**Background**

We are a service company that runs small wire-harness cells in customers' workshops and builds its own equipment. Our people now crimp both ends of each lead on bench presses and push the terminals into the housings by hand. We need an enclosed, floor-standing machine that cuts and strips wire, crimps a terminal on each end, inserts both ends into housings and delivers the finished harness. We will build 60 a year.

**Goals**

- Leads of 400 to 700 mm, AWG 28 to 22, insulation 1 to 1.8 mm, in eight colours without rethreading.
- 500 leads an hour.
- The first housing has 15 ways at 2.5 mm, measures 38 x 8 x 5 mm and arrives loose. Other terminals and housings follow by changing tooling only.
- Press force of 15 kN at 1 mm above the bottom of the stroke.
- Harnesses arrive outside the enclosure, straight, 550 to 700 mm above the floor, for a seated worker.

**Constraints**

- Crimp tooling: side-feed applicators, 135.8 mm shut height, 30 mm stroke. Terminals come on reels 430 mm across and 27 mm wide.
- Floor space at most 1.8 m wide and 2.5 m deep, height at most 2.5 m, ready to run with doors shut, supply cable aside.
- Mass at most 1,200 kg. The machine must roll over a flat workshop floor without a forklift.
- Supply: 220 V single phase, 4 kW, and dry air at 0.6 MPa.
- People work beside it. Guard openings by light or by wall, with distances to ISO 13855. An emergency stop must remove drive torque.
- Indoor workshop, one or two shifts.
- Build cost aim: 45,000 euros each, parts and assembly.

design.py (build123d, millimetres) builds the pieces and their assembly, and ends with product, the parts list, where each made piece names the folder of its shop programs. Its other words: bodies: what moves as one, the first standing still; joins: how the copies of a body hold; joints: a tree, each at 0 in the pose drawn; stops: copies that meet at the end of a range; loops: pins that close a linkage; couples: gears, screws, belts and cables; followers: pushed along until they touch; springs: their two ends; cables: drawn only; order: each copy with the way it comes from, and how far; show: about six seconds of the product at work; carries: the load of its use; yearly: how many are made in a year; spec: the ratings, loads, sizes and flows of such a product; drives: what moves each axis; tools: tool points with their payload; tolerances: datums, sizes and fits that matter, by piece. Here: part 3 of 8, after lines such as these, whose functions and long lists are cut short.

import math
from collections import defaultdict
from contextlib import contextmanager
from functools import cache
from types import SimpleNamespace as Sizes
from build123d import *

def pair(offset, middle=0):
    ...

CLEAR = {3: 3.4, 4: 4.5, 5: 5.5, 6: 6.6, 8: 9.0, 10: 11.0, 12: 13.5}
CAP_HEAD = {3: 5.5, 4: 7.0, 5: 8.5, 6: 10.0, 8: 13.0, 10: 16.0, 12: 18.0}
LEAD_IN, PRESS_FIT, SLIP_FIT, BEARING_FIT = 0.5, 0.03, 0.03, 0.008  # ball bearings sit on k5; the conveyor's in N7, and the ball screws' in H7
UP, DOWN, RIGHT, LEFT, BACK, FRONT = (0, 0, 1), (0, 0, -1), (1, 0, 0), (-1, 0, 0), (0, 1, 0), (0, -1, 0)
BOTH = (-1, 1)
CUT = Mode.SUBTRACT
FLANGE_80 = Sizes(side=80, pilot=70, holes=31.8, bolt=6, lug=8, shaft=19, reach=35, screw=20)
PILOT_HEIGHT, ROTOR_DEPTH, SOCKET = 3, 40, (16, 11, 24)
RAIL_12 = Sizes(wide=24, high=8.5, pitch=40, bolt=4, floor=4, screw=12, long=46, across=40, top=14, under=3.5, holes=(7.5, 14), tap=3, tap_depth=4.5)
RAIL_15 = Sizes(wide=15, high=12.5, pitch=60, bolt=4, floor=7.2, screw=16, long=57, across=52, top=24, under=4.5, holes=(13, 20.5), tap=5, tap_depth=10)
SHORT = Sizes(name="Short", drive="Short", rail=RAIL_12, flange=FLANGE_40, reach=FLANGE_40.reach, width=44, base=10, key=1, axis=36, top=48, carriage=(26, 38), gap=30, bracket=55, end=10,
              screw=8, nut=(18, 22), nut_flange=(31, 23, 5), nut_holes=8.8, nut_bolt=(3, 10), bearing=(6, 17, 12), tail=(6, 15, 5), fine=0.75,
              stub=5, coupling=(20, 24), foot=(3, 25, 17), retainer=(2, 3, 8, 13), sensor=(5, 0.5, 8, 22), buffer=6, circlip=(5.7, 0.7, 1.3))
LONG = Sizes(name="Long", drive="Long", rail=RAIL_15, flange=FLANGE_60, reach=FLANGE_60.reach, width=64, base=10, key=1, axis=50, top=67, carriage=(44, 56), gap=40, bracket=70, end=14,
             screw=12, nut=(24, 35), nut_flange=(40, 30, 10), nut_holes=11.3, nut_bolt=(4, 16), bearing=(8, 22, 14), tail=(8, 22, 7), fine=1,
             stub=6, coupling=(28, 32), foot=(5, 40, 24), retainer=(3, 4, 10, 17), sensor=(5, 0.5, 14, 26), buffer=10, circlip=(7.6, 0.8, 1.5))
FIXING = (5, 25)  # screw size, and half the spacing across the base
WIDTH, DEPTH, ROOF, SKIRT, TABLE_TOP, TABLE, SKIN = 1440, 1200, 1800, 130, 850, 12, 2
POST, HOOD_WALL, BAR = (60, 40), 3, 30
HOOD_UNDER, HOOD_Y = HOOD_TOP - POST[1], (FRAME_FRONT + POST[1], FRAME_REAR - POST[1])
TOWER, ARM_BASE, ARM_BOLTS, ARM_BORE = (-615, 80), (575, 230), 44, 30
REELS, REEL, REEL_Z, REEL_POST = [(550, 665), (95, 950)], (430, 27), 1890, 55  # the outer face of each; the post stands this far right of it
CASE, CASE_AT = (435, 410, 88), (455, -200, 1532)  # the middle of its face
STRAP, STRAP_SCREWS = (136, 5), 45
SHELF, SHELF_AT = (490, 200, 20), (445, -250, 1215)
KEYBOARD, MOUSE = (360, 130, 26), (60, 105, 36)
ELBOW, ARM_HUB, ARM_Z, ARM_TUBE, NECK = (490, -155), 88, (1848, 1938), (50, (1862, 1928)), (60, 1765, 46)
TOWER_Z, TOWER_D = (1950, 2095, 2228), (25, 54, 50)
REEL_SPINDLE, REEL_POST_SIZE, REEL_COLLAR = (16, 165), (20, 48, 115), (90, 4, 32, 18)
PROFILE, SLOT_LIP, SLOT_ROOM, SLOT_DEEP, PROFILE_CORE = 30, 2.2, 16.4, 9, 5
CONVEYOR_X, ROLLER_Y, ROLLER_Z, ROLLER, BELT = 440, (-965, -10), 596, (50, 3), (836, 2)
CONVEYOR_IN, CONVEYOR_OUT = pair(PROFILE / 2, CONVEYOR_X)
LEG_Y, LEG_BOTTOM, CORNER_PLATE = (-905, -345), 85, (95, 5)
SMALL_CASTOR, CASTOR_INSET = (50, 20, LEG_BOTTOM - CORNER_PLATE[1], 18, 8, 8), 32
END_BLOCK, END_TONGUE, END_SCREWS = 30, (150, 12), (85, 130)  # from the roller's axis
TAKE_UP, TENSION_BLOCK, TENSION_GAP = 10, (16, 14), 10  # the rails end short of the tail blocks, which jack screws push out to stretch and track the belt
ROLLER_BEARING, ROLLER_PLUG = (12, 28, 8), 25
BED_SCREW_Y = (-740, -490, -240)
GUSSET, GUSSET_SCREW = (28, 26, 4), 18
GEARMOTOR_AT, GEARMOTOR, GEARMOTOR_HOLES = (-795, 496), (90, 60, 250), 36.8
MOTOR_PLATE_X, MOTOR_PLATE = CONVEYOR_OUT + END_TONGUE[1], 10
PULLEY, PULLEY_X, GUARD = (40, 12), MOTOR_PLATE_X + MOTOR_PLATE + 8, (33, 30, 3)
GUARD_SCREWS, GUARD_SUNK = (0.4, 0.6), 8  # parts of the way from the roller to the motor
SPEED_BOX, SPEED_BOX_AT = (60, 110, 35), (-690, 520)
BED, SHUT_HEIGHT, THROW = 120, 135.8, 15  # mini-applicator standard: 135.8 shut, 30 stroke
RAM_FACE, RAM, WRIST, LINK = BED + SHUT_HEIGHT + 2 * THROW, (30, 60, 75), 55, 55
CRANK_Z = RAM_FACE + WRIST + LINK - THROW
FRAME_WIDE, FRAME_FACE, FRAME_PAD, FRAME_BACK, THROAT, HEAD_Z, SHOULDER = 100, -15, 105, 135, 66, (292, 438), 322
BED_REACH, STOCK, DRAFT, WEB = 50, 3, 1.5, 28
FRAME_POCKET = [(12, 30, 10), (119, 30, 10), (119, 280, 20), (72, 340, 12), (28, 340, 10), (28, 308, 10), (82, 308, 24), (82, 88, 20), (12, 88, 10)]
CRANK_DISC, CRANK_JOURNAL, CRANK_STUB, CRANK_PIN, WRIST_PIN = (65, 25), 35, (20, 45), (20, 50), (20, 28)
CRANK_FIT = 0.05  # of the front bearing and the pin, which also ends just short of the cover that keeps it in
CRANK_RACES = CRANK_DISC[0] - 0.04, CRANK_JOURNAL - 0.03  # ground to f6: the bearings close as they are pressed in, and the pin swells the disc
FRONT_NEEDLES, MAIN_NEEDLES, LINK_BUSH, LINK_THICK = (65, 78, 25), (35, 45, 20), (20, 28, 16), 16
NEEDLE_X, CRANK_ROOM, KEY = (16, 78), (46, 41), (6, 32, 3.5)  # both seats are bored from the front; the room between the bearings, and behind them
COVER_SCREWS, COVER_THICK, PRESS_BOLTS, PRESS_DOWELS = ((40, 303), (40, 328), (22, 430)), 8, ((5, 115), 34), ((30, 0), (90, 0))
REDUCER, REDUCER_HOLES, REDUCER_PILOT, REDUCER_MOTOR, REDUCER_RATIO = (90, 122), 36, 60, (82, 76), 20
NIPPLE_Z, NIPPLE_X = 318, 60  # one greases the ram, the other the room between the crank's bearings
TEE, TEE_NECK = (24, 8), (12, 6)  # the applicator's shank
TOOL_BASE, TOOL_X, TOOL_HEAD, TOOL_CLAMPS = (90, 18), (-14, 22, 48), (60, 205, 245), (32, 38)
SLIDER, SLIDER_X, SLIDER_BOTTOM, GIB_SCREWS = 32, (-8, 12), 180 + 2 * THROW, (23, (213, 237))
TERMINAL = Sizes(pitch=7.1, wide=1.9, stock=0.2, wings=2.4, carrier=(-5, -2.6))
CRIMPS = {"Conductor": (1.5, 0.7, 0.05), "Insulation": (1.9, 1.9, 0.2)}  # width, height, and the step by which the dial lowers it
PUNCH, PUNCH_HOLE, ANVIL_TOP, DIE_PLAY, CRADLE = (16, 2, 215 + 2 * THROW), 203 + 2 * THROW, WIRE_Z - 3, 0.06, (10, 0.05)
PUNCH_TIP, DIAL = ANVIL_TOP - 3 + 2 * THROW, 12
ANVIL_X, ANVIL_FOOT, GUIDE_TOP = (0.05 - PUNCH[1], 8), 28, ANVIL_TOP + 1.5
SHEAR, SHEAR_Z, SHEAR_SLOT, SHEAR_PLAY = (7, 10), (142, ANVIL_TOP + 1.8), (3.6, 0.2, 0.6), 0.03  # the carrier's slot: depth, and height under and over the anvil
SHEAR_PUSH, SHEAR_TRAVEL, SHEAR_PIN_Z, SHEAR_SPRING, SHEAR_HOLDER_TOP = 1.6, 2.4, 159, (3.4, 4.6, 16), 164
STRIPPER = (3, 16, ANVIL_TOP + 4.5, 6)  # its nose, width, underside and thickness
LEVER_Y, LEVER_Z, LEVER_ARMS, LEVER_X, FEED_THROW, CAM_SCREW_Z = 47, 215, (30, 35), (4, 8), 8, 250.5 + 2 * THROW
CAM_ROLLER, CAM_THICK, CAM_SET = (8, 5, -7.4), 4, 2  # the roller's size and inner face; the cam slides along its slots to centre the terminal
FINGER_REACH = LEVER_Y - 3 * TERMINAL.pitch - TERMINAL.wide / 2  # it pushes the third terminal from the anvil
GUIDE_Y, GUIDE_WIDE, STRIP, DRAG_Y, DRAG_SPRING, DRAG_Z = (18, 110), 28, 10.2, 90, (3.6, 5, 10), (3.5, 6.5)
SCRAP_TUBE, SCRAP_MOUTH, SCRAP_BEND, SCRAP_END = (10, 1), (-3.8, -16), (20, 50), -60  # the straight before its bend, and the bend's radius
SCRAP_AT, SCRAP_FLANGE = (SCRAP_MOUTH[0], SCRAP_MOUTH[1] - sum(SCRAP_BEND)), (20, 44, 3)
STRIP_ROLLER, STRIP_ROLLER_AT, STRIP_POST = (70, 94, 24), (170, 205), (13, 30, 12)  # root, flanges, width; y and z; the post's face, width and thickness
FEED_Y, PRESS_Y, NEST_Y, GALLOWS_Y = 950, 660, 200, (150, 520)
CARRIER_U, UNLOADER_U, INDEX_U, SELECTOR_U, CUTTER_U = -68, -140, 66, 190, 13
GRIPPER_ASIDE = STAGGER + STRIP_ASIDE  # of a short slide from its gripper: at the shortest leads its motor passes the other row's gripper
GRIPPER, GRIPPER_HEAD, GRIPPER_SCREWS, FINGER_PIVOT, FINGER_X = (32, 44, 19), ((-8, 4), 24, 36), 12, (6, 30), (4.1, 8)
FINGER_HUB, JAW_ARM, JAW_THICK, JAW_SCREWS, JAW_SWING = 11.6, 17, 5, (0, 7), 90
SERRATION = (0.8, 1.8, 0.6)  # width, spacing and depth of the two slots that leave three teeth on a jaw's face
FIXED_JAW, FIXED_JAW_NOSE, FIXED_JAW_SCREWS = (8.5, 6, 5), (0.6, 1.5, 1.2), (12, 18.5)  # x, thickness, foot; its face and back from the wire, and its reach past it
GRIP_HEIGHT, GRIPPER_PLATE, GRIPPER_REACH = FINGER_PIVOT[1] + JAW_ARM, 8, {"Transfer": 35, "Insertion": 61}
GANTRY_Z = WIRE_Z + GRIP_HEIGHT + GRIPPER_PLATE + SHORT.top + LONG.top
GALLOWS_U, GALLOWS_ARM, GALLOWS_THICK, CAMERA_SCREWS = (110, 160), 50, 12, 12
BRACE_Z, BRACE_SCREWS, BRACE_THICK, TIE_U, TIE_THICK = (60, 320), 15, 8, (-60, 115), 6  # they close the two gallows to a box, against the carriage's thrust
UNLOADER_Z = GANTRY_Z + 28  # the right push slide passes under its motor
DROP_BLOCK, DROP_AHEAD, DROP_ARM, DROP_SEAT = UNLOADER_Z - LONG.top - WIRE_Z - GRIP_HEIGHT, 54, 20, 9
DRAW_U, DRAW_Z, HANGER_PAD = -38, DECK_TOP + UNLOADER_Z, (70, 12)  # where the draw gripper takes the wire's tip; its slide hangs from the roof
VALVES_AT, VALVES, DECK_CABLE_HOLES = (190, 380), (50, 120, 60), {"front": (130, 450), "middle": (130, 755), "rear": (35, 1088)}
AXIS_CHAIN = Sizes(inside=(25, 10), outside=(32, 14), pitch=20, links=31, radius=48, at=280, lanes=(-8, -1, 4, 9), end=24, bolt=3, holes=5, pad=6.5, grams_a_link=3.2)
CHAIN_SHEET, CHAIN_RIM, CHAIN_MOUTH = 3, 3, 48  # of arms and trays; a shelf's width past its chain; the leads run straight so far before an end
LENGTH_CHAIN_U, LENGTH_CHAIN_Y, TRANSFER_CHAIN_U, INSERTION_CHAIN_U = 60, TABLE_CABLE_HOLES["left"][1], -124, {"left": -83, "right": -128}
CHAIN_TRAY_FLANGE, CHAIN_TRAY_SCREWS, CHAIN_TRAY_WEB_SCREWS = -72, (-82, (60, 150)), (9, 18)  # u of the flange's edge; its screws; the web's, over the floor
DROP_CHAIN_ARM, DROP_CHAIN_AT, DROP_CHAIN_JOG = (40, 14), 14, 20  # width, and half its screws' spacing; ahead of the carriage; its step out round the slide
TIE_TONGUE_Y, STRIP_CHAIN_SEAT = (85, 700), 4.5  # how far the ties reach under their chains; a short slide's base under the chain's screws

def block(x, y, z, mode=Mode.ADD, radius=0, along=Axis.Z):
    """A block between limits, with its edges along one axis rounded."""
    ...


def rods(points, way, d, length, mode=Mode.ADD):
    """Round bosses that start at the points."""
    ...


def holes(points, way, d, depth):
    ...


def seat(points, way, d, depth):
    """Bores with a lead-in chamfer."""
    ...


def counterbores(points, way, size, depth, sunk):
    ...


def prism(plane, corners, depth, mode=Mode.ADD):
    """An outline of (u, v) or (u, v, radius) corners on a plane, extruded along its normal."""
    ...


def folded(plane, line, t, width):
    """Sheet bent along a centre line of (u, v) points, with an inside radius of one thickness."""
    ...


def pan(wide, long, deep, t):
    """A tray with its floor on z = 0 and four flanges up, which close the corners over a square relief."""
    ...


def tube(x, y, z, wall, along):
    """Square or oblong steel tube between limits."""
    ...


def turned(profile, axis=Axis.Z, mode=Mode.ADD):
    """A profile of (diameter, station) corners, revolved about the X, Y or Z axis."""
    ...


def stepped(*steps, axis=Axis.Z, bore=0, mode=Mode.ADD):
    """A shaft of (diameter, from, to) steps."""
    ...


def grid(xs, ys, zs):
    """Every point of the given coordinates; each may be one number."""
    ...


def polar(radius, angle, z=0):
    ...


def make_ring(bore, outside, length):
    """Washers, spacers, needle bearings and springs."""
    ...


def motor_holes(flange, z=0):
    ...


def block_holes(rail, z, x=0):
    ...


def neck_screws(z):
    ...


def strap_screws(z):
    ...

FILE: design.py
def make_strap():
    """Runs down the case's back, and hangs the shelf under it; drawn as (y, z) of the cabinet."""
    wide, t = STRAP
    back, under = CASE_AT[1] + SKIN + CASE[2] + t / 2, SHELF_AT[2] - t / 2
    with BuildPart() as strap:
        folded(Plane.YZ, [(back, CASE_AT[2] + CASE[1] / 2 - 12), (back, under), (SHELF_AT[1] - 30, under)], t, wide)
        holes([(x, back - t, CASE_AT[2] + y) for x, y, _ in strap_screws(0)], BACK, 5, 2 * t)
        holes(shelf_screws(0, under - t), UP, 5, 2 * t)
    return strap.part


def shelf_screws(x, z, y=SHELF_AT[1]):
    return grid(pair(STRAP_SCREWS, x), (y + 55, y + 82), z)


def make_shelf():
    with BuildPart() as shelf:
        pan(*SHELF, SKIN)
        holes(shelf_screws(CASE_AT[0] - SHELF_AT[0], 0, 0), UP, CLEAR[5], SKIN)
    return shelf.part


def make_keyboard():
    wide, deep, high = KEYBOARD
    with BuildPart() as keyboard:
        block(wide, deep, (0, high - 6), radius=5)
        with Locations((0, 0, high - 3)), GridLocations(19, 20, 18, 6):
            Box(15, 16, 6)
    return keyboard.part


def make_mouse():
    wide, long, high = MOUSE
    with BuildPart() as mouse:
        block(wide, long, (0, high), radius=wide / 2 - 2)
        fillet(mouse.edges().group_by(Axis.Z)[-1], 20)
    return mouse.part


def make_arm_base():
    with BuildPart() as base:
        block(2 * ARM_BOLTS + 22, 2 * ARM_BOLTS + 22, (0, 10), radius=10)
        stepped((ARM_HUB, 10, ARM_Z[0] - ROOF), (50, ARM_Z[0] - ROOF, ARM_Z[0] - ROOF + 20))
        holes([(0, 0, 0)], UP, ARM_BORE, 100)
        holes(grid(pair(ARM_BOLTS), pair(ARM_BOLTS), 0), UP, CLEAR[8], 10)
    return base.part


def make_arm_boom():
    """Hub, hollow beam and elbow, along X from the base's axis."""
    reach, (low, high), (wide, ends) = math.dist(ARM_BASE, ELBOW), ARM_Z, ARM_TUBE
    with BuildPart() as boom:
        rods(grid((0, reach), 0, low + 0.1), UP, ARM_HUB, high - low)
        fillet(boom.edges().group_by(Axis.Z)[-1], 12)
        rods([(reach, 0, low + 0.1)], UP, ARM_HUB + 8, 14)
        block((0, reach), wide, ends, radius=8, along=Axis.X)
        for x in ((0, 90), (reach - 90, reach)):
            block(x, wide + 10, (ends[0] - 5, ends[1] + 5), radius=10, along=Axis.X)
        rods(grid((0, reach), 0, high), UP, ARM_HUB - 28, 2)
        block((0, reach), wide - 8, (ends[0] + 10, ends[1] - 4), CUT)
        holes(grid((0, reach), 0, low), UP, 50.1, ends[1] - 4 - low)
    return boom.part


def make_arm_neck():
    (side, step, slim), top = NECK, CASE_AT[2] + CASE[1] / 2
    with BuildPart() as neck:
        block(slim, slim, (top, step), radius=4)
        block(side, side, (step, ARM_Z[0] - 14), radius=6)
        stepped((ARM_HUB - 6, ARM_Z[0] - 14, ARM_Z[0]), (50, ARM_Z[0], ARM_Z[0] + 20))
        holes([(0, 0, top)], UP, 24, 200)
        holes(neck_screws(top), UP, 5, 14)
        holes(grid(pair(15), -side / 2, (step + 18, step + 50)), BACK, 10, 3)
        rods(grid(pair(15), 3 - side / 2, (step + 18, step + 50)), FRONT, 8, 2.5)
    return neck.part


def make_tower_pole():
    with BuildPart() as pole:
        stepped((20, -14, 0), (44, 0, 6), (TOWER_D[0], 6, TOWER_Z[0] - ROOF - 10), (34, TOWER_Z[0] - ROOF - 10, TOWER_Z[0] - ROOF), bore=14)
    return pole.part


def make_tower_body():
    """The foot of the tower, and the lens over its lamps."""
    low, middle, top = (z - ROOF for z in TOWER_Z)
    with BuildPart() as body:
        stepped((TOWER_D[1], low, middle), (TOWER_D[2], middle, top - 14), (TOWER_D[1], top - 14, top))
        fillet(body.edges().sort_by(Axis.Z)[-1], 4)
        for z in (low + 14, middle - 8):
            stepped((TOWER_D[1], z, z + 1.5), bore=TOWER_D[1] - 2, mode=CUT)
    return body.part


def make_reel():
    d, wide = REEL
    with BuildPart() as reel:
        stepped((d, -wide, 4 - wide), (0.75 * d, 4 - wide, -4), (d, -4, 0), bore=REEL_SPINDLE[0] + 0.5)
        block((50, 115), 12, (-4, 0), CUT, radius=5)
    return reel.part


def make_reel_post():
    thick, wide, high = REEL_POST_SIZE
    with BuildPart() as post:
        block(thick, wide, (0, high))
        seat([(thick / 2, 0, REEL_Z - ROOF)], LEFT, REEL_SPINDLE[0] + SLIP_FIT, thick)
        holes([(0, 0, high)], DOWN, 5, high - REEL_Z + ROOF)
        holes(grid(0, pair(14), 0), UP, 8, 22)
    return post.part


def make_reel_collar():
    d, thick, hub, long = REEL_COLLAR
    with BuildPart() as collar:
        stepped((d, 0, thick), (hub, thick, long), bore=REEL_SPINDLE[0] + SLIP_FIT)
        holes([(0, 0, (thick + long) / 2)], RIGHT, 5, hub)
    return collar.part


def make_thumb_screw():
    with BuildPart() as screw:
        stepped((5, -12, 0), (8, 0, 5), (13, 5, 10))
    return screw.part


# ======== Conveyor ========

def make_profile(length, cells=1, tap=False):
    """Along Z from 0, with its cells in a row along Y."""
    half, middles = PROFILE / 2, [(k - (cells - 1) / 2) * PROFILE for k in range(cells)]
    slot = [(half, 4.1), (half - SLOT_LIP, 4.1), (half - SLOT_LIP, SLOT_ROOM / 2), (half - 4.8, SLOT_ROOM / 2), (half - SLOT_DEEP, 4)]
    slot += [(x, -y) for x, y in slot[::-1]]
    mouths = [(y, angle) for y in middles for angle in (0, 180)] + [(middles[-1], 90), (middles[0], 270)]
    with BuildPart() as profile:
        block(PROFILE, cells * PROFILE, (0, length), radius=2)
        for y, angle in mouths:
            prism(Plane((0, y, 0), x_dir=polar(1, angle), z_dir=UP), slot, length, CUT)
        holes(grid(0, middles, 0), UP, PROFILE_CORE, length)
        if cells > 1:
            block(22, 9, (0, length), CUT, radius=2)
        if tap:
            holes([(0, 0, 0)], UP, 6, 18)
    return profile.part


def make_slot_nut():
    """Bears under the lips of a slot along Y, whose face lies at z = 0."""
    with BuildPart() as nut:
        prism(Plane.XZ.offset(-6), [(-7.8, -SLOT_LIP), (7.8, -SLOT_LIP), (7.8, -4.6), (5.2, -7.2), (-5.2, -7.2), (-7.8, -4.6)], 12)
        holes([(0, 0, 0)], DOWN, 5, SLOT_DEEP)
    return nut.part


def make_gusset():
    """A die-cast corner bracket between the faces x = 0 and z = 0."""
    leg, wide, wall = GUSSET
    with BuildPart() as gusset:
        prism(Plane.XZ.offset(-wide / 2), [(0, 0), (leg, 0), (leg, wall), (wall, leg), (0, leg)], wide)
        block((wall, leg), wide - 6, (wall, leg), CUT)
        holes([(GUSSET_SCREW, 0, 0)], UP, CLEAR[5], wall)
        holes([(0, 0, GUSSET_SCREW)], RIGHT, CLEAR[5], wall)
    return gusset.part


def make_corner_plate():
    side, thick = CORNER_PLATE
    edge = -PROFILE / 2
    with BuildPart() as plate:
        prism(Plane.XY, [(edge, edge, 2), (side + edge, edge, 2), (side + edge, -edge, 2), (-edge, side + edge, 2), (edge, side + edge, 2)], thick)
        holes([(0, 0, 0)], UP, CLEAR[6], thick)
        holes([(64, 0, 0), (0, 64, 0)], UP, CLEAR[5], thick)
        holes([(CASTOR_INSET, CASTOR_INSET, 0)], UP, SMALL_CASTOR[4], thick)
    return plate.part


def make_castor_brake():
    wheel, wide, high = SMALL_CASTOR[:3]
    with BuildPart() as pedal:
        block(wide + 4, (0.45 * wheel, 0.45 * wheel + 14), (wheel - high + 4, wheel - high + 14), radius=2)
    return pedal.part


def end_screws(z):
    return grid(END_SCREWS, pair(PROFILE / 2), z)

def make_end_block():
    """Holds a roller's bearing. X runs along the rail from the roller's axis, and Z outward from the rail's inner face."""
    (long, thick), (_, outside, wide) = END_TONGUE, ROLLER_BEARING
    with BuildPart() as end:
        rods([(0, 0, 0)], UP, 2 * PROFILE, PROFILE + thick)
        block((0, END_BLOCK), 2 * PROFILE, (0, PROFILE))
        block((0, long), 2 * PROFILE, (PROFILE, PROFILE + thick))
        seat([(0, 0, 0)], UP, outside - 2 * BEARING_FIT, wide)
        holes([(0, 0, 0)], UP, outside - 4, PROFILE + thick)
        holes(end_screws(PROFILE), UP, CLEAR[5], thick)
        with BuildSketch(Plane.XY.offset(PROFILE)), Locations(*grid(END_SCREWS[1] - TAKE_UP / 2, pair(PROFILE / 2), 0)):
            SlotCenterToCenter(2 * TAKE_UP, CLEAR[5])
        extrude(amount=thick, mode=CUT)
    return end.part


def tension_screws(z, x=0):
    return grid(x, pair(PROFILE / 2), z)


def make_tension_block():
    """Lies on the rail behind a tail block's tongue, with its jack screw along X."""
    long, thick = TENSION_BLOCK
    with BuildPart() as jack:
        block(long, 2 * PROFILE - 6, (0, thick))
        holes(tension_screws(0), UP, CLEAR[5], thick)
        holes([(-long / 2, 0, thick / 2)], RIGHT, 6, long)
    return jack.part


def make_roller_tube():
    return make_ring(ROLLER[0] - 2 * ROLLER[1], ROLLER[0], 2 * CONVEYOR_IN - 10)


def make_roller_plug(driven):
    """Z runs outward from the tube's end."""
    d, wall = ROLLER
    tip = PULLEY_X + PULLEY[1] + 2 - CONVEYOR_IN + 5 if driven else 5 + ROLLER_BEARING[2]
    with BuildPart() as plug:
        stepped((d - 2 * wall - 0.2, -ROLLER_PLUG, 0), (d, 0, 3), (16, 3, 5), (ROLLER_BEARING[0] + BEARING_FIT, 5, tip))
        chamfer([plug.edges().sort_by(Axis.Z)[k] for k in (0, -1)], LEAD_IN)
    return plug.part


def make_belt(centres, inside, thick, wide):
    """A closed belt round wheels of one size in the XY plane."""
    with BuildPart() as belt:
        for d, mode in ((inside + 2 * thick, Mode.ADD), (inside, CUT)):
            for a, b in zip(centres, [*centres[1:], centres[0]][:len(centres) if len(centres) > 2 else 1]):
                with BuildSketch(Plane.XY.offset(-wide / 2)) as run:
                    SlotCenterPoint((Vector(a) + Vector(b)) / 2, a, d)
                extrude(run.sketch, wide, mode=mode)
            if len(centres) > 2 and mode == CUT:
                prism(Plane.XY.offset(-wide / 2), centres, wide, CUT)
    return belt.part


def make_belt_bed():
    x, top = CONVEYOR_IN - SKIN / 2, ROLLER[0] / 2 - SKIN / 2 - 0.2
    with BuildPart() as bed:
        folded(Plane.XZ, [(-x, 0), (-x, top), (x, top), (x, 0)], SKIN, (-ROLLER_Y[0] - 35, -ROLLER_Y[1] + 35))
        holes(grid(-CONVEYOR_IN, BED_SCREW_Y, PROFILE / 2), RIGHT, CLEAR[5], 2 * CONVEYOR_IN)
    return bed.part


def gearmotor_screws(z):
    return grid(pair(GEARMOTOR_HOLES, GEARMOTOR_AT[0]), pair(GEARMOTOR_HOLES, GEARMOTOR_AT[1]), z)


def guard_screws(z):
    return [(ROLLER_Y[0] + (GEARMOTOR_AT[0] - ROLLER_Y[0]) * part, ROLLER_Z + (GEARMOTOR_AT[1] - ROLLER_Z) * part, z) for part in GUARD_SCREWS]


def speed_box_screws(z):
    return grid(SPEED_BOX_AT[0], pair(30, SPEED_BOX_AT[1] - 10), z)


def make_motor_plate():
    """Drawn as (y, z) of the machine."""
    nose, top = ROLLER_Y[0] - PROFILE, ROLLER_Z + PROFILE
    with BuildPart() as plate:
        prism(Plane.XY, [(nose, top, 25), (-720, top, 4), (-720, 585), (-650, 585, 4), (-650, 455, 4), (-740, 420, 4), (-850, 420, 4), (-850, 490, 10), (nose, 570, 25)], MOTOR_PLATE)
        holes([(ROLLER_Y[0], ROLLER_Z, 0), (*GEARMOTOR_AT, 0)], UP, 20, MOTOR_PLATE)
        holes([(ROLLER_Y[0] + x, ROLLER_Z + y, 0) for x, y, _ in end_screws(0)], UP, CLEAR[5], MOTOR_PLATE)
        with BuildSketch(), Locations(*gearmotor_screws(0)):  # the motor slides along these to tension its belt
            SlotCenterToCenter(6, 7.5, rotation=drive_heading())
        extrude(amount=MOTOR_PLATE, mode=CUT)
        holes(guard_screws(0), UP, 4, MOTOR_PLATE)
        holes(speed_box_screws(0), UP, CLEAR[4], MOTOR_PLATE)
    return plate.part


def drive_span():
    return math.dist((ROLLER_Y[0], ROLLER_Z), GEARMOTOR_AT)


def drive_heading():
    return math.degrees(math.atan2(GEARMOTOR_AT[1] - ROLLER_Z, GEARMOTOR_AT[0] - ROLLER_Y[0]))


def make_belt_guard():
    """Along X from the roller's axis, open toward z = 0; it stands off the plate on a rib inside the belt."""
    (radius, deep, wall), long = GUARD, drive_span()
    with BuildPart() as guard:
        for r, z, mode in ((radius, (7, deep), Mode.ADD), (radius - wall, (7, deep - wall), CUT)):
            with BuildSketch(Plane.XY.offset(z[0])) as outline:
                SlotCenterPoint((long / 2, 0), (0, 0), 2 * r)
            extrude(outline.sketch, z[1] - z[0], mode=mode)
        block((GUARD_SCREWS[0] * long - 8, GUARD_SCREWS[1] * long + 8), 14, (0, deep), radius=5)
        counterbores(grid([part * long for part in GUARD_SCREWS], 0, deep), DOWN, 4, deep, GUARD_SUNK)
    return guard.part


def make_gearmotor_case():
    side, gears, long = GEARMOTOR
    with BuildPart() as motor:
        block(side, side, (-gears - 12, 0), radius=6)
        rods([(0, 0, -gears)], DOWN, side - 4, long - gears - 40)
        block(side, side, (-long, 45 - long), radius=20)
        holes([(0, 0, 0)], DOWN, 12.1, 30)
        holes(grid(pair(GEARMOTOR_HOLES), pair(GEARMOTOR_HOLES), 0), DOWN, 6, 14)
    return motor.part


def make_pulley(bore):
    return make_ring(bore, PULLEY[0], PULLEY[1])


def make_speed_box():
    wide, high, deep = SPEED_BOX
    with BuildPart() as box:
        block(wide, high, (0, deep), radius=3)
        rods([(0, 10, deep)], UP, 22, 12)
        block(14, (-42, -22), (deep, deep + 4))
        holes(grid(0, pair(30, -10), 0), UP, 4, 10)
    return box.part


# ======== Press ========

def press_outline(stock, inset):
    """The C frame seen from the side, with stock on the faces that are machined, drawn in by the draft."""
    face, low, (under, top) = FRAME_FACE - stock + inset, inset - stock, HEAD_Z
    pad, back, throat, bed = FRAME_PAD + stock - inset, FRAME_BACK - inset, THROAT + inset, BED + stock - inset
    return [(face, low, 3), (back, low, 3), (back, SHOULDER - inset, 6), (pad, SHOULDER - inset, 5 + inset), (pad, top - inset, 3), (face, top - inset, 3),
            (face, under + inset, 3), (throat, under + inset, 10 + inset), (throat, BED - 8 - inset, 6 + inset),
            (BED_REACH - inset, BED - 8 - inset, 4), (BED_REACH - 4 - inset, bed, 3), (face, bed, 3)]


def section_at(y, corners):
    face = Face(Wire.make_polygon([c[:2] for c in corners]))
    for u, v, radius in corners:
        face = face.fillet_2d(radius, [face.vertices().sort_by_distance((u, v, 0))[0]])
    return Plane.XZ.offset(-y) * face


@cache
def make_press_casting():
    """As it leaves the sand: parted at y = 0, and pocketed on both sides to an I section."""
    half, slope = FRAME_WIDE / 2, math.tan(math.radians(DRAFT))
    with BuildPart() as casting:
        loft([section_at(y, press_outline(STOCK, abs(y) * slope)) for y in (-half, 0, half)], ruled=True)
        for side in BOTH:
            extrude(section_at(side * half, FRAME_POCKET), half - WEB / 2, dir=(0, -side, 0), taper=2 * DRAFT, mode=CUT)
        fillet([edge for edge in casting.edges() if all(abs(abs(v.Y) - WEB / 2) < 0.01 for v in edge.vertices())], 4)
    return casting.part


def cover_screws_at(x):
    return [(x, side * y, z) for y, z in COVER_SCREWS for side in BOTH]


def press_bolts(z):
    return grid(PRESS_BOLTS[0], pair(PRESS_BOLTS[1]), z)


def tool_clamps(z):
    return grid(TOOL_CLAMPS[0], pair(TOOL_CLAMPS[1]), z)


def reducer_screws(x):
    return grid(x, pair(REDUCER_HOLES), pair(REDUCER_HOLES, CRANK_Z))


def make_press_frame():
    floor, under = RAM[0] / 2, HEAD_Z[0] - 5
    with BuildPart() as frame:
        add(make_press_casting())
        block((FRAME_FACE - 10, FRAME_FACE), 200, (-10, 500), CUT)
        block(400, 200, (-10, 0), CUT)
        block((FRAME_FACE, BED_REACH), 200, (BED, BED + 20), CUT)
        block((FRAME_PAD, 200), 200, (CRANK_Z - REDUCER[0] / 2 - 3, 500), CUT)
        block((FRAME_FACE, floor), RAM[1], (under, CRANK_Z), CUT)
        holes([(FRAME_FACE, 0, CRANK_Z)], RIGHT, FRONT_NEEDLES[1] + 2, RAM[0])
        holes([(floor, 0, CRANK_Z)], RIGHT, FRONT_NEEDLES[1] - CRANK_FIT, NEEDLE_X[0] + FRONT_NEEDLES[2] - floor)
        holes([(floor, 0, CRANK_Z)], RIGHT, CRANK_ROOM[0], NEEDLE_X[1] - floor)
        holes([(NEEDLE_X[1], 0, CRANK_Z)], RIGHT, MAIN_NEEDLES[1] - PRESS_FIT, MAIN_NEEDLES[2])
        holes([(floor, 0, CRANK_Z)], RIGHT, CRANK_ROOM[1], FRAME_PAD)
        holes([(NIPPLE_X, 0, HEAD_Z[1])], DOWN, 6, 12)
        holes([(NIPPLE_X, 0, HEAD_Z[1])], DOWN, 4, HEAD_Z[1] - CRANK_Z)
        seat([(FRAME_PAD, 0, CRANK_Z)], LEFT, REDUCER_PILOT, 5)
        holes(cover_screws_at(FRAME_FACE), RIGHT, 6, 20)
        holes(reducer_screws(FRAME_PAD), LEFT, 6, 20)
        holes(press_bolts(0), UP, 10, 24)
        holes([(*p, 0) for p in PRESS_DOWELS], UP, 8 - PRESS_FIT, 16)
        holes(tool_clamps(BED), DOWN, 8, 26)
    return frame.part


def make_crank():
    """Along X about its own axis, with the pin's hole up."""
    face, thick, (stub, long) = RAM[0] / 2 + 0.5, CRANK_DISC[1], CRANK_STUB
    shoulder, (disc, journal) = FRAME_PAD - 2, CRANK_RACES
    with BuildPart() as crank:
        stepped((disc, face, face + thick), (journal, face + thick, shoulder), (stub - 0.03, shoulder, shoulder + long), axis=Axis.X)
        seat([(face, 0, THROW)], RIGHT, CRANK_PIN[0] - CRANK_FIT, 20)
        holes([(shoulder + long, 0, 0)], LEFT, 8, 20)
        block((shoulder + 6, shoulder + 6 + KEY[1]), KEY[0], (stub / 2 - KEY[2], stub), CUT, radius=KEY[0] / 2 - 0.01)
    return crank.part


def make_key():
    with BuildPart() as key:
        block(KEY[1], KEY[0], (0, KEY[0]), radius=KEY[0] / 2 - 0.01)
    return key.part


def make_link():
    """The big eye lies at the origin, the small one along -Y."""
    big, small = LINK_BUSH[1] + 12, LINK_BUSH[1] + 10
    with BuildPart() as link:
        with BuildSketch(Plane.XY.offset(-LINK_THICK / 2)) as outline:
            Circle(big / 2)
            with Locations((0, -LINK)):
                Circle(small / 2)
            Rectangle(24, LINK, align=(Align.CENTER, Align.MAX))
            fillet(outline.vertices().filter_by_position(Axis.X, -12.1, 12.1), 8)
        extrude(amount=LINK_THICK)
        seat([(0, 0, LINK_THICK / 2)], DOWN, LINK_BUSH[1] - PRESS_FIT, LINK_THICK)
        seat([(0, -LINK, LINK_THICK / 2)], DOWN, LINK_BUSH[1] - PRESS_FIT, LINK_THICK)
    return link.part


def make_ram():
    """Its face lies at z = 0; forked for the link above, T-slotted for the applicator below."""
    deep, wide, high = RAM
    with BuildPart() as ram:
        block(deep - 0.1, wide - 0.1, (0, high))
        block(LINK_THICK + 0.3, wide, (WRIST - 20, high), CUT)
        seat([(0.05 - deep / 2, 0, WRIST)], RIGHT, WRIST_PIN[0] - PRESS_FIT, deep)
        block(deep, TEE_NECK[0] + 0.4, (0, TEE_NECK[1]), CUT)
        block(deep, TEE[0] + 7, (TEE_NECK[1], TEE_NECK[1] + TEE[1] + 0.1), CUT, radius=3.2, along=Axis.X)
    return ram.part


def make_press_cover():
    """Holds the ram in its way; drawn as (y, z) of the press."""
    with BuildPart() as cover:
        block(FRAME_WIDE - 4, (HEAD_Z[0] + 2, HEAD_Z[1]), (0, COVER_THICK), radius=6)
        holes([(y, z, 0) for _, y, z in cover_screws_at(0)], UP, CLEAR[6], COVER_THICK)
        block(TEE[0] + 8, (0, RAM_FACE + TEE_NECK[1] + TEE[1] + 2), (0, COVER_THICK), CUT, radius=4)
        holes([(0, NIPPLE_Z, 0)], UP, 6, COVER_THICK)
        holes([(0, CRANK_Z + THROW, 0)], UP, 5, COVER_THICK)
    return cover.part


def make_grease_nipple():
    with BuildPart() as nipple:
        stepped((6, -5, 0), (8, 0, 3), (4, 3, 6), (6, 6, 9))
    return nipple.part


def make_reducer_case():
    """Along X from the flange; the motor hangs under it."""
    (side, long), (x, drop) = REDUCER, REDUCER_MOTOR
    waist = 2 * REDUCER_HOLES - CAP_HEAD[6] - 1
    with BuildPart() as case:
        block((0, 10), side, side, radius=4, along=Axis.X)
        block((0, long), side, waist)
        block((0, long), waist, side)
        block(pair(FLANGE_80.side / 2, x), FLANGE_80.side, (-drop, -side / 2 - 2), radius=3)
        rods([(x, 0, -drop)], UP, waist, drop)
        rods([(0, 0, 0)], LEFT, REDUCER_PILOT - 0.04, 4)
        holes(grid(0, pair(REDUCER_HOLES), pair(REDUCER_HOLES)), RIGHT, CLEAR[6], 10)
        holes([(-4, 0, 0)], RIGHT, 36.1, long + 4)
        holes([(x, 0, -drop)], UP, 30.1, drop)
        holes([(x, 0, -drop)], UP, FLANGE_80.pilot, PILOT_HEIGHT + 0.5)
        holes([(x + u, y, -drop) for u, y, _ in motor_holes(FLANGE_80)], UP, FLANGE_80.bolt, 16)
    return case.part


def make_reducer_output():
    stub, long = CRANK_STUB
    with BuildPart() as sleeve:
        stepped((36, -2, REDUCER[1] - 10), axis=Axis.X, bore=CLEAR[8])
        holes([(-2, 0, 0)], RIGHT, stub, long + 1)
        block((-2, long - 1), KEY[0], (0, stub / 2 + 2.8), CUT)
        holes([(long + 7, 0, 0)], RIGHT, 20, REDUCER[1])
    return sleeve.part


def make_reducer_input():
    drop = REDUCER_MOTOR[1]
    with BuildPart() as sleeve:
        stepped((30, 6 - drop, -18.05))
        holes([(0, 0, -drop)], UP, FLANGE_80.shaft, FLANGE_80.reach + 1)
    return sleeve.part


# ======== Applicator ========

def gib_screws(x):
    return grid(x, pair(GIB_SCREWS[0]), GIB_SCREWS[1])


def anvil_screws(z):
    return grid(3, pair(10), z)


def anvil_dowels(z):
    return grid(3, pair(4), z)


def shear_screws(z):
    return grid(-8, pair(10), z)


def stripper_screws(x):
    return grid(x, pair(4.5), STRIPPER[2] + STRIPPER[3] / 2)


def guide_screws(z, hand):
    return grid(0, (hand * 25, hand * 38), z)


def make_tool_body():
    """Base, column and guide in one; lugs and holes on both sides take the feed on either hand."""
    (front, column, back), (wide, low, top), floor = TOOL_X, TOOL_HEAD, BED + TOOL_BASE[1]
    with BuildPart() as body:
        block((front, back), TOOL_BASE[0], (BED, floor))
        block((column, back), wide, (floor, top))
        block((SLIDER_X[0], column), wide, (low, top))
        block((LEVER_X[1] + 0.1, column), 2 * LEVER_Y + 16, (low, top))
        block((SLIDER_X[0], SLIDER_X[1]), SLIDER, (low, top), CUT)
        holes(gib_screws(SLIDER_X[0]), RIGHT, 5, 14)
        holes(grid(LEVER_X[1], pair(LEVER_Y), LEVER_Z), RIGHT, 4, column - LEVER_X[1])
        holes(tool_clamps(BED), UP, CLEAR[8], TOOL_BASE[1])
        counterbores(anvil_screws(BED) + shear_screws(BED) + guide_screws(BED, 1) + guide_screws(BED, -1), UP, 4, TOOL_BASE[1], 10)
        holes(anvil_dowels(BED), UP, 3 - PRESS_FIT, TOOL_BASE[1])
        holes(stripper_screws(column), RIGHT, CLEAR[3], back - column)
    return body.part


def make_gib():
    wide, low, top = TOOL_HEAD
    with BuildPart() as gib:
        block(wide, (low, top), (0, 6), radius=2)
        holes([(y, z, 0) for _, y, z in gib_screws(0)], UP, CLEAR[5], 6)
    return gib.part


def make_tool_slide():
    (front, back), neck = SLIDER_X, RAM_FACE + TEE_NECK[1] + 0.05
    with BuildPart() as slider:
        block((front + 0.05, back - 0.05), SLIDER - DIE_PLAY, (SLIDER_BOTTOM, RAM_FACE))
        block((front + 0.05, back - 0.05), TEE_NECK[0], (RAM_FACE, neck))
        block((front + 0.05, back - 0.05), TEE[0], (neck, neck + TEE[1]))
        block((front, PUNCH[1]), PUNCH[0] + SLIP_FIT, (SLIDER_BOTTOM - 10, PUNCH[2] + DIAL), CUT, radius=3.2, along=Axis.X)
        holes([(front, 0, PUNCH[2] + DIAL / 2)], RIGHT, 4, back - front)
        holes([(front, 0, PUNCH_HOLE)], RIGHT, 5, back - front)
        holes(grid(front, pair(9), CAM_SCREW_Z), RIGHT, 4, back - front)
    return slider.part


def punch_outline(tip, stock=0):
    """Drawn as (y, z) of the press."""
    (wide, thick, top), waist = PUNCH, PUNCH_TIP + 10
    side = [(5, tip), (5, waist), (wide / 2 + stock, waist + 6, 2), (wide / 2 + stock, top, 1)]
    prism(Plane.XY, side + [(-c[0], *c[1:]) for c in side[::-1]], thick)


def make_crimp_profile(name):
    """The B profile: a flared mouth gathers the wings, and two arches that meet in a cusp roll them over and down."""
    wide, high, _ = CRIMPS[name]
    radius = wide / 4 + 0.025
    spring = ANVIL_TOP - CRADLE[1] + high - radius + 2 * THROW
    side = [(wide / 2 + 1.5, PUNCH_TIP - 0.5), (wide / 2, PUNCH_TIP + 2.6), (wide / 2, spring)]
    with BuildSketch() as profile:
        Polygon(*side, *[(-y, z) for y, z in side[::-1]], align=None)
        with Locations(*[(y, spring) for y in pair(wide / 2 - radius)]):
            Circle(radius)
    return profile.sketch


def make_crimper_blank(stock=0):
    with BuildPart() as blank:
        punch_outline(PUNCH_TIP, stock)
        with BuildSketch(), Locations((0, PUNCH_HOLE + 0.5)):
            SlotCenterToCenter(1, CLEAR[5], rotation=90)
        extrude(amount=PUNCH[1], mode=CUT)
    return blank.part


def make_crimper(name):
    with BuildPart() as crimper:
        add(make_crimper_blank())
        extrude(make_crimp_profile(name), PUNCH[1], mode=CUT)
    return crimper.part


def make_dial(name):
    """Stands between a crimper and the roof of its pocket; each eighth of a turn puts a wider pair of flats there."""
    with BuildPart() as dial:
        block(2 * DIAL, 2 * DIAL, (0, PUNCH[1]))
        for k in range(4):
            with Locations(Rot(0, 0, 45 * k)):
                Box(4 * DIAL, DIAL + k * CRIMPS[name][2], 4 * PUNCH[1], mode=Mode.INTERSECT)
        holes([(0, 0, 0)], UP, 5, PUNCH[1])
    return dial.part


def make_cut_off_blade(stock=0):
    """Its notch lays the wire into the barrel, and its legs push the floating shear down."""
    tip, roof = SHEAR_Z[1] - SHEAR_PUSH + 2 * THROW, ANVIL_TOP + 2.4 + 2 * THROW
    with BuildPart() as blade:
        punch_outline(tip, stock)
        prism(Plane.XY, [(2.4, tip), (0.8, roof, 1), (-0.8, roof, 1), (-2.4, tip)], PUNCH[1], CUT)
        holes([(0, PUNCH_HOLE, 0)], UP, CLEAR[5], PUNCH[1])
    return blade.part


def make_anvil():
    """Its nose has the width of each crimp in turn, and a shallow cradle."""
    floor = BED + TOOL_BASE[1]
    with BuildPart() as anvil:
        for name, end in (("Conductor", ANVIL_X[1]), ("Insulation", -0.05)):
            nose = (CRIMPS[name][0] - DIE_PLAY) / 2
            side = [(ANVIL_FOOT / 2, floor), (ANVIL_FOOT / 2, floor + 16), (6, floor + 20, 3), (nose, ANVIL_TOP - 5, 3), (nose, ANVIL_TOP)]
            prism(Plane.YZ.offset(ANVIL_X[0]), side + [(-c[0], *c[1:]) for c in side[::-1]], end - ANVIL_X[0])
        holes([(ANVIL_X[0], 0, ANVIL_TOP - CRADLE[1] + CRADLE[0] / 2)], RIGHT, CRADLE[0], ANVIL_X[1] - ANVIL_X[0])
        holes(anvil_screws(floor), UP, 4, 12)
        holes(anvil_dowels(floor), UP, 3 + 0.01, 9)
    return anvil.part


def shear_x():
    return ANVIL_X[0] - SHEAR_PLAY - SHEAR[0], ANVIL_X[0] - SHEAR_PLAY


def make_shear():
    """Floats on a spring against the anvil's front face. The carrier runs through its slot, whose upper edge cuts the terminal's tab."""
    (front, back), (deep, under, over), spring_top = shear_x(), SHEAR_SLOT, BED + TOOL_BASE[1] + SHEAR_SPRING[2]
    with BuildPart() as shear:
        block((front, back), SHEAR[1], SHEAR_Z)
        block((back - deep, back), SHEAR[1], (ANVIL_TOP - under, ANVIL_TOP + over), CUT)
        with BuildSketch(Plane.YZ.offset(front)), Locations((0, SHEAR_PIN_Z + SHEAR_TRAVEL / 2)):
            SlotOverall(SHEAR_TRAVEL + 3, 3.2, rotation=90)
        extrude(amount=SHEAR[0], mode=CUT)
        holes([((front + back) / 2, 0, spring_top)], DOWN, SHEAR_SPRING[1] + 0.2, SHEAR_SPRING[2])
    return shear.part


def make_shear_holder():
    floor = BED + TOOL_BASE[1]
    with BuildPart() as holder:
        block((TOOL_X[0], ANVIL_X[0]), ANVIL_FOOT, (floor, SHEAR_HOLDER_TOP))
        block((shear_x()[0] - SHEAR_PLAY, ANVIL_X[0]), SHEAR[1] + 2 * SHEAR_PLAY, (floor, SHEAR_HOLDER_TOP), CUT)
        holes([(TOOL_X[0], 0, SHEAR_PIN_Z)], RIGHT, 3 - PRESS_FIT, SHEAR[0])
        holes(shear_screws(floor), UP, 4, 12)
    return holder.part


def make_stripper():
    """Reaches over the contact's box, and draws the crimped terminal out of the rising crimpers."""
    nose, wide, under, thick = STRIPPER
    with BuildPart() as stripper:
        block((nose, TOOL_X[1]), wide, (under, under + thick))
        holes(stripper_screws(TOOL_X[1]), LEFT, 3, 13)
    return stripper.part


def drag_screws(z):
    return grid(pair(10), DRAG_Y, z)


def make_strip_guide():
    floor = BED + TOOL_BASE[1]
    with BuildPart() as guide:
        block(GUIDE_WIDE, GUIDE_Y, (floor, GUIDE_TOP))
        block(STRIP, GUIDE_Y, (ANVIL_TOP, GUIDE_TOP), CUT)
        holes(guide_screws(floor, 1), UP, 4, 14)
        holes(drag_screws(GUIDE_TOP), DOWN, 3, 12)
    return guide.part


def make_drag_plate():
    """Bridges the wings, and presses its ramped shoe on the carrier alone; z = 0 is the guide's floor. A thumb on the tab rocks it open about its foot."""
    (under, top), long, (start, end) = DRAG_Z, 28, TERMINAL.carrier
    with BuildPart() as plate:
        block(GUIDE_WIDE - 2, long, DRAG_Z)
        block((0, 45), 12, DRAG_Z)
        block((7, GUIDE_WIDE / 2 - 1), long, (GUIDE_TOP - ANVIL_TOP, under))
        prism(Plane.YZ.offset(start), [(-long / 2, under), (-5, TERMINAL.stock), (5, TERMINAL.stock), (long / 2, under)], end - start)
        holes(grid(pair(10), 0, 0), UP, 4, top)
    return plate.part


def cam_slot():
    """Where the lever's pin stands in the cam with the ram up, and with it down."""
    arm = LEVER_ARMS[0]
    return (LEVER_Y, LEVER_Z + arm), (LEVER_Y - FEED_THROW, LEVER_Z + math.sqrt(arm ** 2 - FEED_THROW ** 2) + 2 * THROW)


def make_feed_cam():
    start, end = map(Vector, cam_slot())
    top, edge = CAM_SCREW_Z + 4.5, TOOL_HEAD[0] / 2 + 1
    with BuildPart() as cam:
        prism(Plane.XY, [(-15, top, 2), (-15, top - 9, 2), (edge, top - 9, 3), (edge, start.Y - 10, 4), (LEVER_Y + 9, start.Y - 10, 4), (LEVER_Y + 9, top, 4)], CAM_THICK)
        with BuildSketch():
            with Locations(Pos((start + end) / 2) * Rot(0, 0, math.degrees(math.atan2(*tuple(end - start)[1::-1])))):
                SlotCenterToCenter((end - start).length + 2, CAM_ROLLER[0] + DIE_PLAY)
            with Locations(*grid(pair(9), CAM_SCREW_Z, 0)):
                SlotCenterToCenter(CAM_SET, CLEAR[4])
        extrude(amount=CAM_THICK, mode=CUT)
    return cam.part


def make_cam_pin():
    """A needle cam follower on its stud, in one piece"""
    with BuildPart() as roller:
        stepped((4, -8, 0), (CAM_ROLLER[0], 0, CAM_ROLLER[1]))
    return roller.part


def make_feed_lever():
    """Its boss brings the roller out to the cam."""
    (up, down), boss = LEVER_ARMS, LEVER_X[0] - CAM_ROLLER[2]
    with BuildPart() as lever:
        prism(Plane.XY, [(5.5, up + 6, 5), (-5.5, up + 6, 5), (-7.5, 0), (-4.5, -down - 5, 4), (4.5, -down - 5, 4), (7.5, 0)], 4)
        rods([(0, up, 0)], DOWN, 10, boss)
        holes([(0, 0, 0)], UP, 6 + SLIP_FIT, 4)
        holes([(0, up, -boss)], UP, 4, boss + 4)
        holes([(0, -down, 0)], UP, 3, 4)
    return lever.part


def make_feed_finger():
    """A pawl that pushes on a terminal's barrel, and rides over the next on its way back."""
    drop = LEVER_Z - LEVER_ARMS[1] - ANVIL_TOP - 0.02
    with BuildPart() as finger:
        prism(Plane.XY, [(5, 5, 4), (-5, 5, 4), (-FINGER_REACH, 3 - drop), (-FINGER_REACH, -drop), (1.5 - FINGER_REACH, -drop), (-3, -5), (5, -5, 4)], 3)
        holes([(0, 0, 0)], UP, 4.1, 3)
    return finger.part


def make_scrap_tube():
    """Takes the empty carrier from the shear down through the deck; the origin lies on the deck, on the axis of its upright."""
    (d, wall), mouth = SCRAP_TUBE, (sum(SCRAP_BEND), ANVIL_TOP)
    with BuildPart() as pipe:
        with BuildLine(Plane.YZ) as path:
            FilletPolyline((0, SCRAP_END), (0, ANVIL_TOP), mouth, radius=SCRAP_BEND[1])
        with BuildSketch(Plane.XY.offset(SCRAP_END)):
            Circle(d / 2)
            Circle(d / 2 - wall, mode=CUT)
        sweep(path=path.line)
    return pipe.part


def scrap_screws(z, u=0, y=0):
    return grid(u, pair(SCRAP_FLANGE[1] / 2 - 7, y), z)


def make_scrap_flange():
    wide, long, thick = SCRAP_FLANGE
    with BuildPart() as flange:
        block(wide, long, (0, thick), radius=4)
        holes([(0, 0, 0)], UP, SCRAP_TUBE[0] + 0.2, thick)
        holes(scrap_screws(0), UP, CLEAR[4], thick)
    return flange.part


def make_strip_roller():
    """Its flared flanges gather the strip from the reel at any place of the row, and turn it into the guide."""
    root, flange, wide = STRIP_ROLLER
    side = [(8.2, wide / 2), (flange, wide / 2), (flange, wide / 2 - 2), (root, STRIP / 2 + 0.4)]
    with BuildPart() as roller:
        turned(side + [(d, -s) for d, s in side[::-1]])
    return roller.part


def strip_post_screws(z):
    return grid(STRIP_POST[0] + STRIP_POST[2] / 2, pair(8, PRESS_Y + STRIP_ROLLER_AT[0]), z)


def make_strip_post():
    (_, wide, thick), z = STRIP_POST, STRIP_ROLLER_AT[1]
    with BuildPart() as post:
        prism(Plane.XY, [(-wide / 2, 0), (wide / 2, 0), (wide / 2, z + 12, 8), (-wide / 2, z + 12, 8)], thick)
        holes([(0, z, 0)], UP, 6, thick)
        holes(grid(pair(8), 0, thick / 2), BACK, 5, 15)
    return post.part


# ======== Grippers and gantry ========

def make_gripper_case():
    (x, wide, top), (y, z) = GRIPPER_HEAD, FINGER_PIVOT
    with BuildPart() as case:
        block(*GRIPPER[:2], (0, GRIPPER[2]), radius=2)
        block(x, wide, (0, top), radius=2, along=Axis.X)
        holes(grid(x[1], pair(y), z), LEFT, 6.05, 10.1)
        counterbores(grid(pair(GRIPPER_SCREWS), 0, GRIPPER[2]), DOWN, 3, GRIPPER[2], 4)
        holes(fixed_jaw_screws(GRIPPER[2], *BOTH), DOWN, 3, 7)
    return case.part


def fixed_jaw_screws(z, *sides):
    return grid(FIXED_JAW[0] + FIXED_JAW[1] / 2, [side * y for side in sides for y in FIXED_JAW_SCREWS], z)


def finger_screws(x):
    return grid(x, 0, JAW_SCREWS)


def make_gripper_finger():
    """A lever on its shaft, which lies along X; shut, it points up."""
    with BuildPart() as finger:
        block(FINGER_X, FINGER_HUB, (-FINGER_HUB / 2, JAW_SCREWS[1] + 5), radius=5.5, along=Axis.X)
        rods([(FINGER_X[0], 0, 0)], LEFT, 6, 10)
        holes(finger_screws(FINGER_X[1]), LEFT, 3, FINGER_X[1] - FINGER_X[0])
    return finger.part


def serrate(x, y, thick):
    """Slots across the wire, through a jaw's face; they leave teeth that bite the insulation."""
    wide, spacing, _ = SERRATION
    for z in pair(spacing / 2, thick / 2):
        block(x, y, pair(wide / 2, z), CUT)


def jaw_face(kind):
    """Where the wire bears on a jaw: the root of a V, or the tongue's tip."""
    return {"V": 0.7, "Tongue": 0, "Insertion": 0.4}[kind] - FINGER_PIVOT[0]


def make_jaw(kind):
    """Drawn about its pivot, with the wire toward -X. The tongue of one jaw presses the wire into the V of the other;
    the insertion jaw's shallow V presses it on the fixed jaw."""
    x, y, top, root = -FINGER_PIVOT[0], JAW_ARM, JAW_ARM + 4.5, jaw_face(kind)
    face = {"V": [(x - 2.5, top), (x - 2.5, y + 3.2), (root, y, 0.5), (x - 2.5, y - 3.2), (x - 2.5, y - 4.2), (-5, 9, 2)],
            "Tongue": [(x + 3.5, top), (x + 3.5, y + 2.8, 1), (root, y + 0.4), (root, y - 0.4), (x + 3.5, y - 2.8, 1), (x + 3.5, 11, 1), (-5, 7, 2)],
            "Insertion": [(x + 2, top), (x - 0.5, y + 2.2), (x - 0.5, y + 1.6), (root, y, 0.5), (x - 0.5, y - 1.6), (x - 0.5, y - 2.4), (-5, 9, 2)]}[kind]
    with BuildPart() as jaw:
        prism(Plane.XY, [(-5, -5, 4.9), (5, -5, 4.9), (5, 11, 3), (1, top, 1), *face], JAW_THICK)
        holes(grid(0, JAW_SCREWS, 0), UP, CLEAR[3], JAW_THICK)
        serrate((x - 5, root + SERRATION[2]), 2 * top, JAW_THICK)
    return jaw.part


def make_fixed_jaw():
    """A thin blade that stands between the new lead and the last one, 2.5 mm apart, and parts them; drawn as (y, z) of the gripper."""
    (_, thick, foot), (face, back, past), low = FIXED_JAW, FIXED_JAW_NOSE, GRIPPER[2]
    outline = [(4, low), (GRIPPER[1] / 2, low), (GRIPPER[1] / 2, low + foot), (8.5, low + foot), (8.5, GRIP_HEIGHT - 14, 4), (back, GRIP_HEIGHT - 2, 2),
               (back, GRIP_HEIGHT + past, 0.4), (face, GRIP_HEIGHT + past, 0.4), (face, GRIP_HEIGHT - 8, 4), (4, GRIP_HEIGHT - 18, 4)]
    with BuildPart() as jaw:
        prism(Plane.XY, outline, thick)
        holes(grid(FIXED_JAW_SCREWS, low, thick / 2), BACK, CLEAR[3], foot)
    return jaw.part


def make_gripper_plate(reach):
    (long, wide), (deep, across, _) = SHORT.carriage, GRIPPER
    near, far = pair(across / 2, GRIPPER_ASIDE)
    with BuildPart() as plate:
        prism(Plane.XY, [(-long / 2, -wide / 2, 3), (long / 2, -wide / 2, 3), (reach + deep / 2, near, 3), (reach + deep / 2, far, 3), (reach - deep / 2, far, 3),
                         (-long / 2, wide / 2, 3)], GRIPPER_PLATE)
        holes(block_holes(RAIL_12, 0), UP, CLEAR[3], GRIPPER_PLATE)
        holes(grid(pair(GRIPPER_SCREWS, reach), GRIPPER_ASIDE, 0), UP, 3, GRIPPER_PLATE)
    return plate.part

def make_drop_block():
    """Cranked forward, so that the push slide can run in under its carriage; its gripper holds a wire across the slide, or along it."""
    (long, wide), post = LONG.carriage, pair(GRIPPER[0] / 2, DROP_AHEAD)
    with BuildPart() as drop:
        block((-long / 2, post[1]), wide, (0, DROP_ARM))
        block(post, wide, (0, DROP_BLOCK))
        counterbores(block_holes(RAIL_15, DROP_ARM), DOWN, 5, DROP_ARM, DROP_ARM - DROP_SEAT)
        holes(grid(pair(GRIPPER_SCREWS, DROP_AHEAD), 0, DROP_BLOCK) + grid(DROP_AHEAD, pair(GRIPPER_SCREWS), DROP_BLOCK), DOWN, 3, 12)
        holes(grid(pair(DROP_CHAIN_ARM[1], DROP_CHAIN_AT), wide / 2, DROP_ARM / 2), FRONT, 5, 14)
    return drop.part


def make_gallows(unloader):
    """Drawn as (u, z); the slides hang under its arm."""
    (inner, outer), slides = GALLOWS_U, [(CARRIER_U, GANTRY_Z), (UNLOADER_U, UNLOADER_Z)][:1 + unloader]
    step, (tip, under) = CARRIER_U - LONG.width / 2, slides[-1]
    nose = [(tip - LONG.width / 2, under), (step, under, 5)] if unloader else []
    with BuildPart() as gallows:
        top = [(outer, under + GALLOWS_ARM, 25), (tip - LONG.width / 2, under + GALLOWS_ARM, 8)]
        prism(Plane.XY.offset(-GALLOWS_THICK / 2), [(inner, 0), (outer, 0), *top, *nose, (step, GANTRY_Z), (inner, GANTRY_Z, 30)], GALLOWS_THICK)
        holes([(u + side * FIXING[1], z, 0) for u, z in slides for side in BOTH], BACK, FIXING[0], 16)
        holes(grid((inner + 10, outer - 10), 0, 0), BACK, 6, 22)
        holes(grid(0, pair(CAMERA_SCREWS, GANTRY_Z + GALLOWS_ARM / 2), -GALLOWS_THICK), UP, CLEAR[4], 2 * GALLOWS_THICK)
        holes(grid(outer, [z for middle in BRACE_Z for z in pair(BRACE_SCREWS, middle)], 0), LEFT, 6, 18)
        holes(grid(TIE_U, under + GALLOWS_ARM, 0), FRONT, 6, 18)
    return gallows.part


def brace_screws(u):
    return [(u, y, z) for y, middle in zip(GALLOWS_Y, BRACE_Z) for z in pair(BRACE_SCREWS, middle)]


def make_gantry_brace():
    """A diagonal from the foot of the front gallows to the head of the rear one; drawn as (y, z)."""
    (front, rear), (low, high), half = GALLOWS_Y, BRACE_Z, BRACE_SCREWS + 15
    outline = [(front - 12, low - half, 6), (front + 12, low - half, 6), (rear + 12, high - half, 6), (rear + 12, high + half, 6), (rear - 12, high + half, 6), (front - 12, low + half, 6)]
    with BuildPart() as brace:
        prism(Plane.XY, outline, BRACE_THICK)
        holes([(y, z, 0) for _, y, z in brace_screws(0)], UP, CLEAR[6], BRACE_THICK)
    return brace.part


def make_gantry_tie(row):
    """Lies on both arms, and keeps them from twisting their posts; its tongues carry the energy chains. Drawn as (u, y)."""
    (inner, outer), (front, rear), (nose, tail) = TIE_U, GALLOWS_Y, TIE_TONGUE_Y
    lanes = {f"{row} insertion": INSERTION_CHAIN_U[row], **({"unloader": UNLOADER_CHAIN_U} if row == "right" else {})}
    (tip, edge), (far, near) = (pair(AXIS_CHAIN.outside[0] / 2 + CHAIN_RIM, lane) for lane in (INSERTION_CHAIN_U[row], min(lanes.values())))
    if row == "left":
        tip = far = max(tip, CARRIER_U - LONG.width / 2)
    step = [(tip, rear + 12, 4), (far, rear + 12, 4)] if far < tip else []
    with BuildPart() as tie:
        prism(Plane.XY, [(outer + 12, front - 12, 4), (outer + 12, rear + 12, 4), (edge, rear + 12, 4), (edge, tail, 4), (tip, tail, 4), *step,
                         (far, nose, 4), (near, nose, 4), (near, front - 12, 4)], TIE_THICK)
        block((inner + 40, outer - 40), (front + 110, rear - 110), (0, TIE_THICK), CUT, radius=40)
        holes(grid(TIE_U, GALLOWS_Y, 0), UP, CLEAR[6], TIE_THICK)
        for axis, lane in lanes.items():
            holes(grid(pair(AXIS_CHAIN.holes, lane), FIXED_END[axis], 0), UP, AXIS_CHAIN.bolt, TIE_THICK)
    return tie.part


def make_draw_hanger():
    with BuildPart() as hanger:
        tube(POST[1], POST[1], (0, HOOD_UNDER - DRAW_Z - HANGER_PAD[1]), HOOD_WALL, Axis.Z)
        holes(grid(pair(CHAIN_TRAY_WEB_SCREWS[0]), -POST[1] / 2, DRAW_SHELF + CHAIN_TRAY_WEB_SCREWS[1] - DRAW_Z - HANGER_PAD[1]), BACK, 4, HOOD_WALL)
    return hanger.part


def make_hanger_pad():
    side, thick = HANGER_PAD
    with BuildPart() as pad:
        block(side, side, (0, thick), radius=6)
        holes(grid(0, pair(FIXING[1]), 0), UP, FIXING[0], thick)
    return pad.part


def make_camera():
    """Looks down; it is screwed to the face y = 0."""
    with BuildPart() as camera:
        block(34, (0, 34), (-35, 25), radius=3)
        rods([(0, 17, -35)], DOWN, 26, 40)
        rods([(0, 17, -75)], DOWN, 46, 12)
        holes(grid(0, 0, pair(CAMERA_SCREWS)), BACK, 4, 8)
    return camera.part


def make_valves():
    wide, long, high = VALVES
    with BuildPart() as island:
        block(wide, long, (0, 8))
        with Locations((0, 0, (8 + high) / 2)), GridLocations(0, 12, 1, 8):
            Box(wide, 10, high - 8)
        holes(grid(0, pair(long / 2 - 6), 0), UP, CLEAR[4], 8)
    return island.part
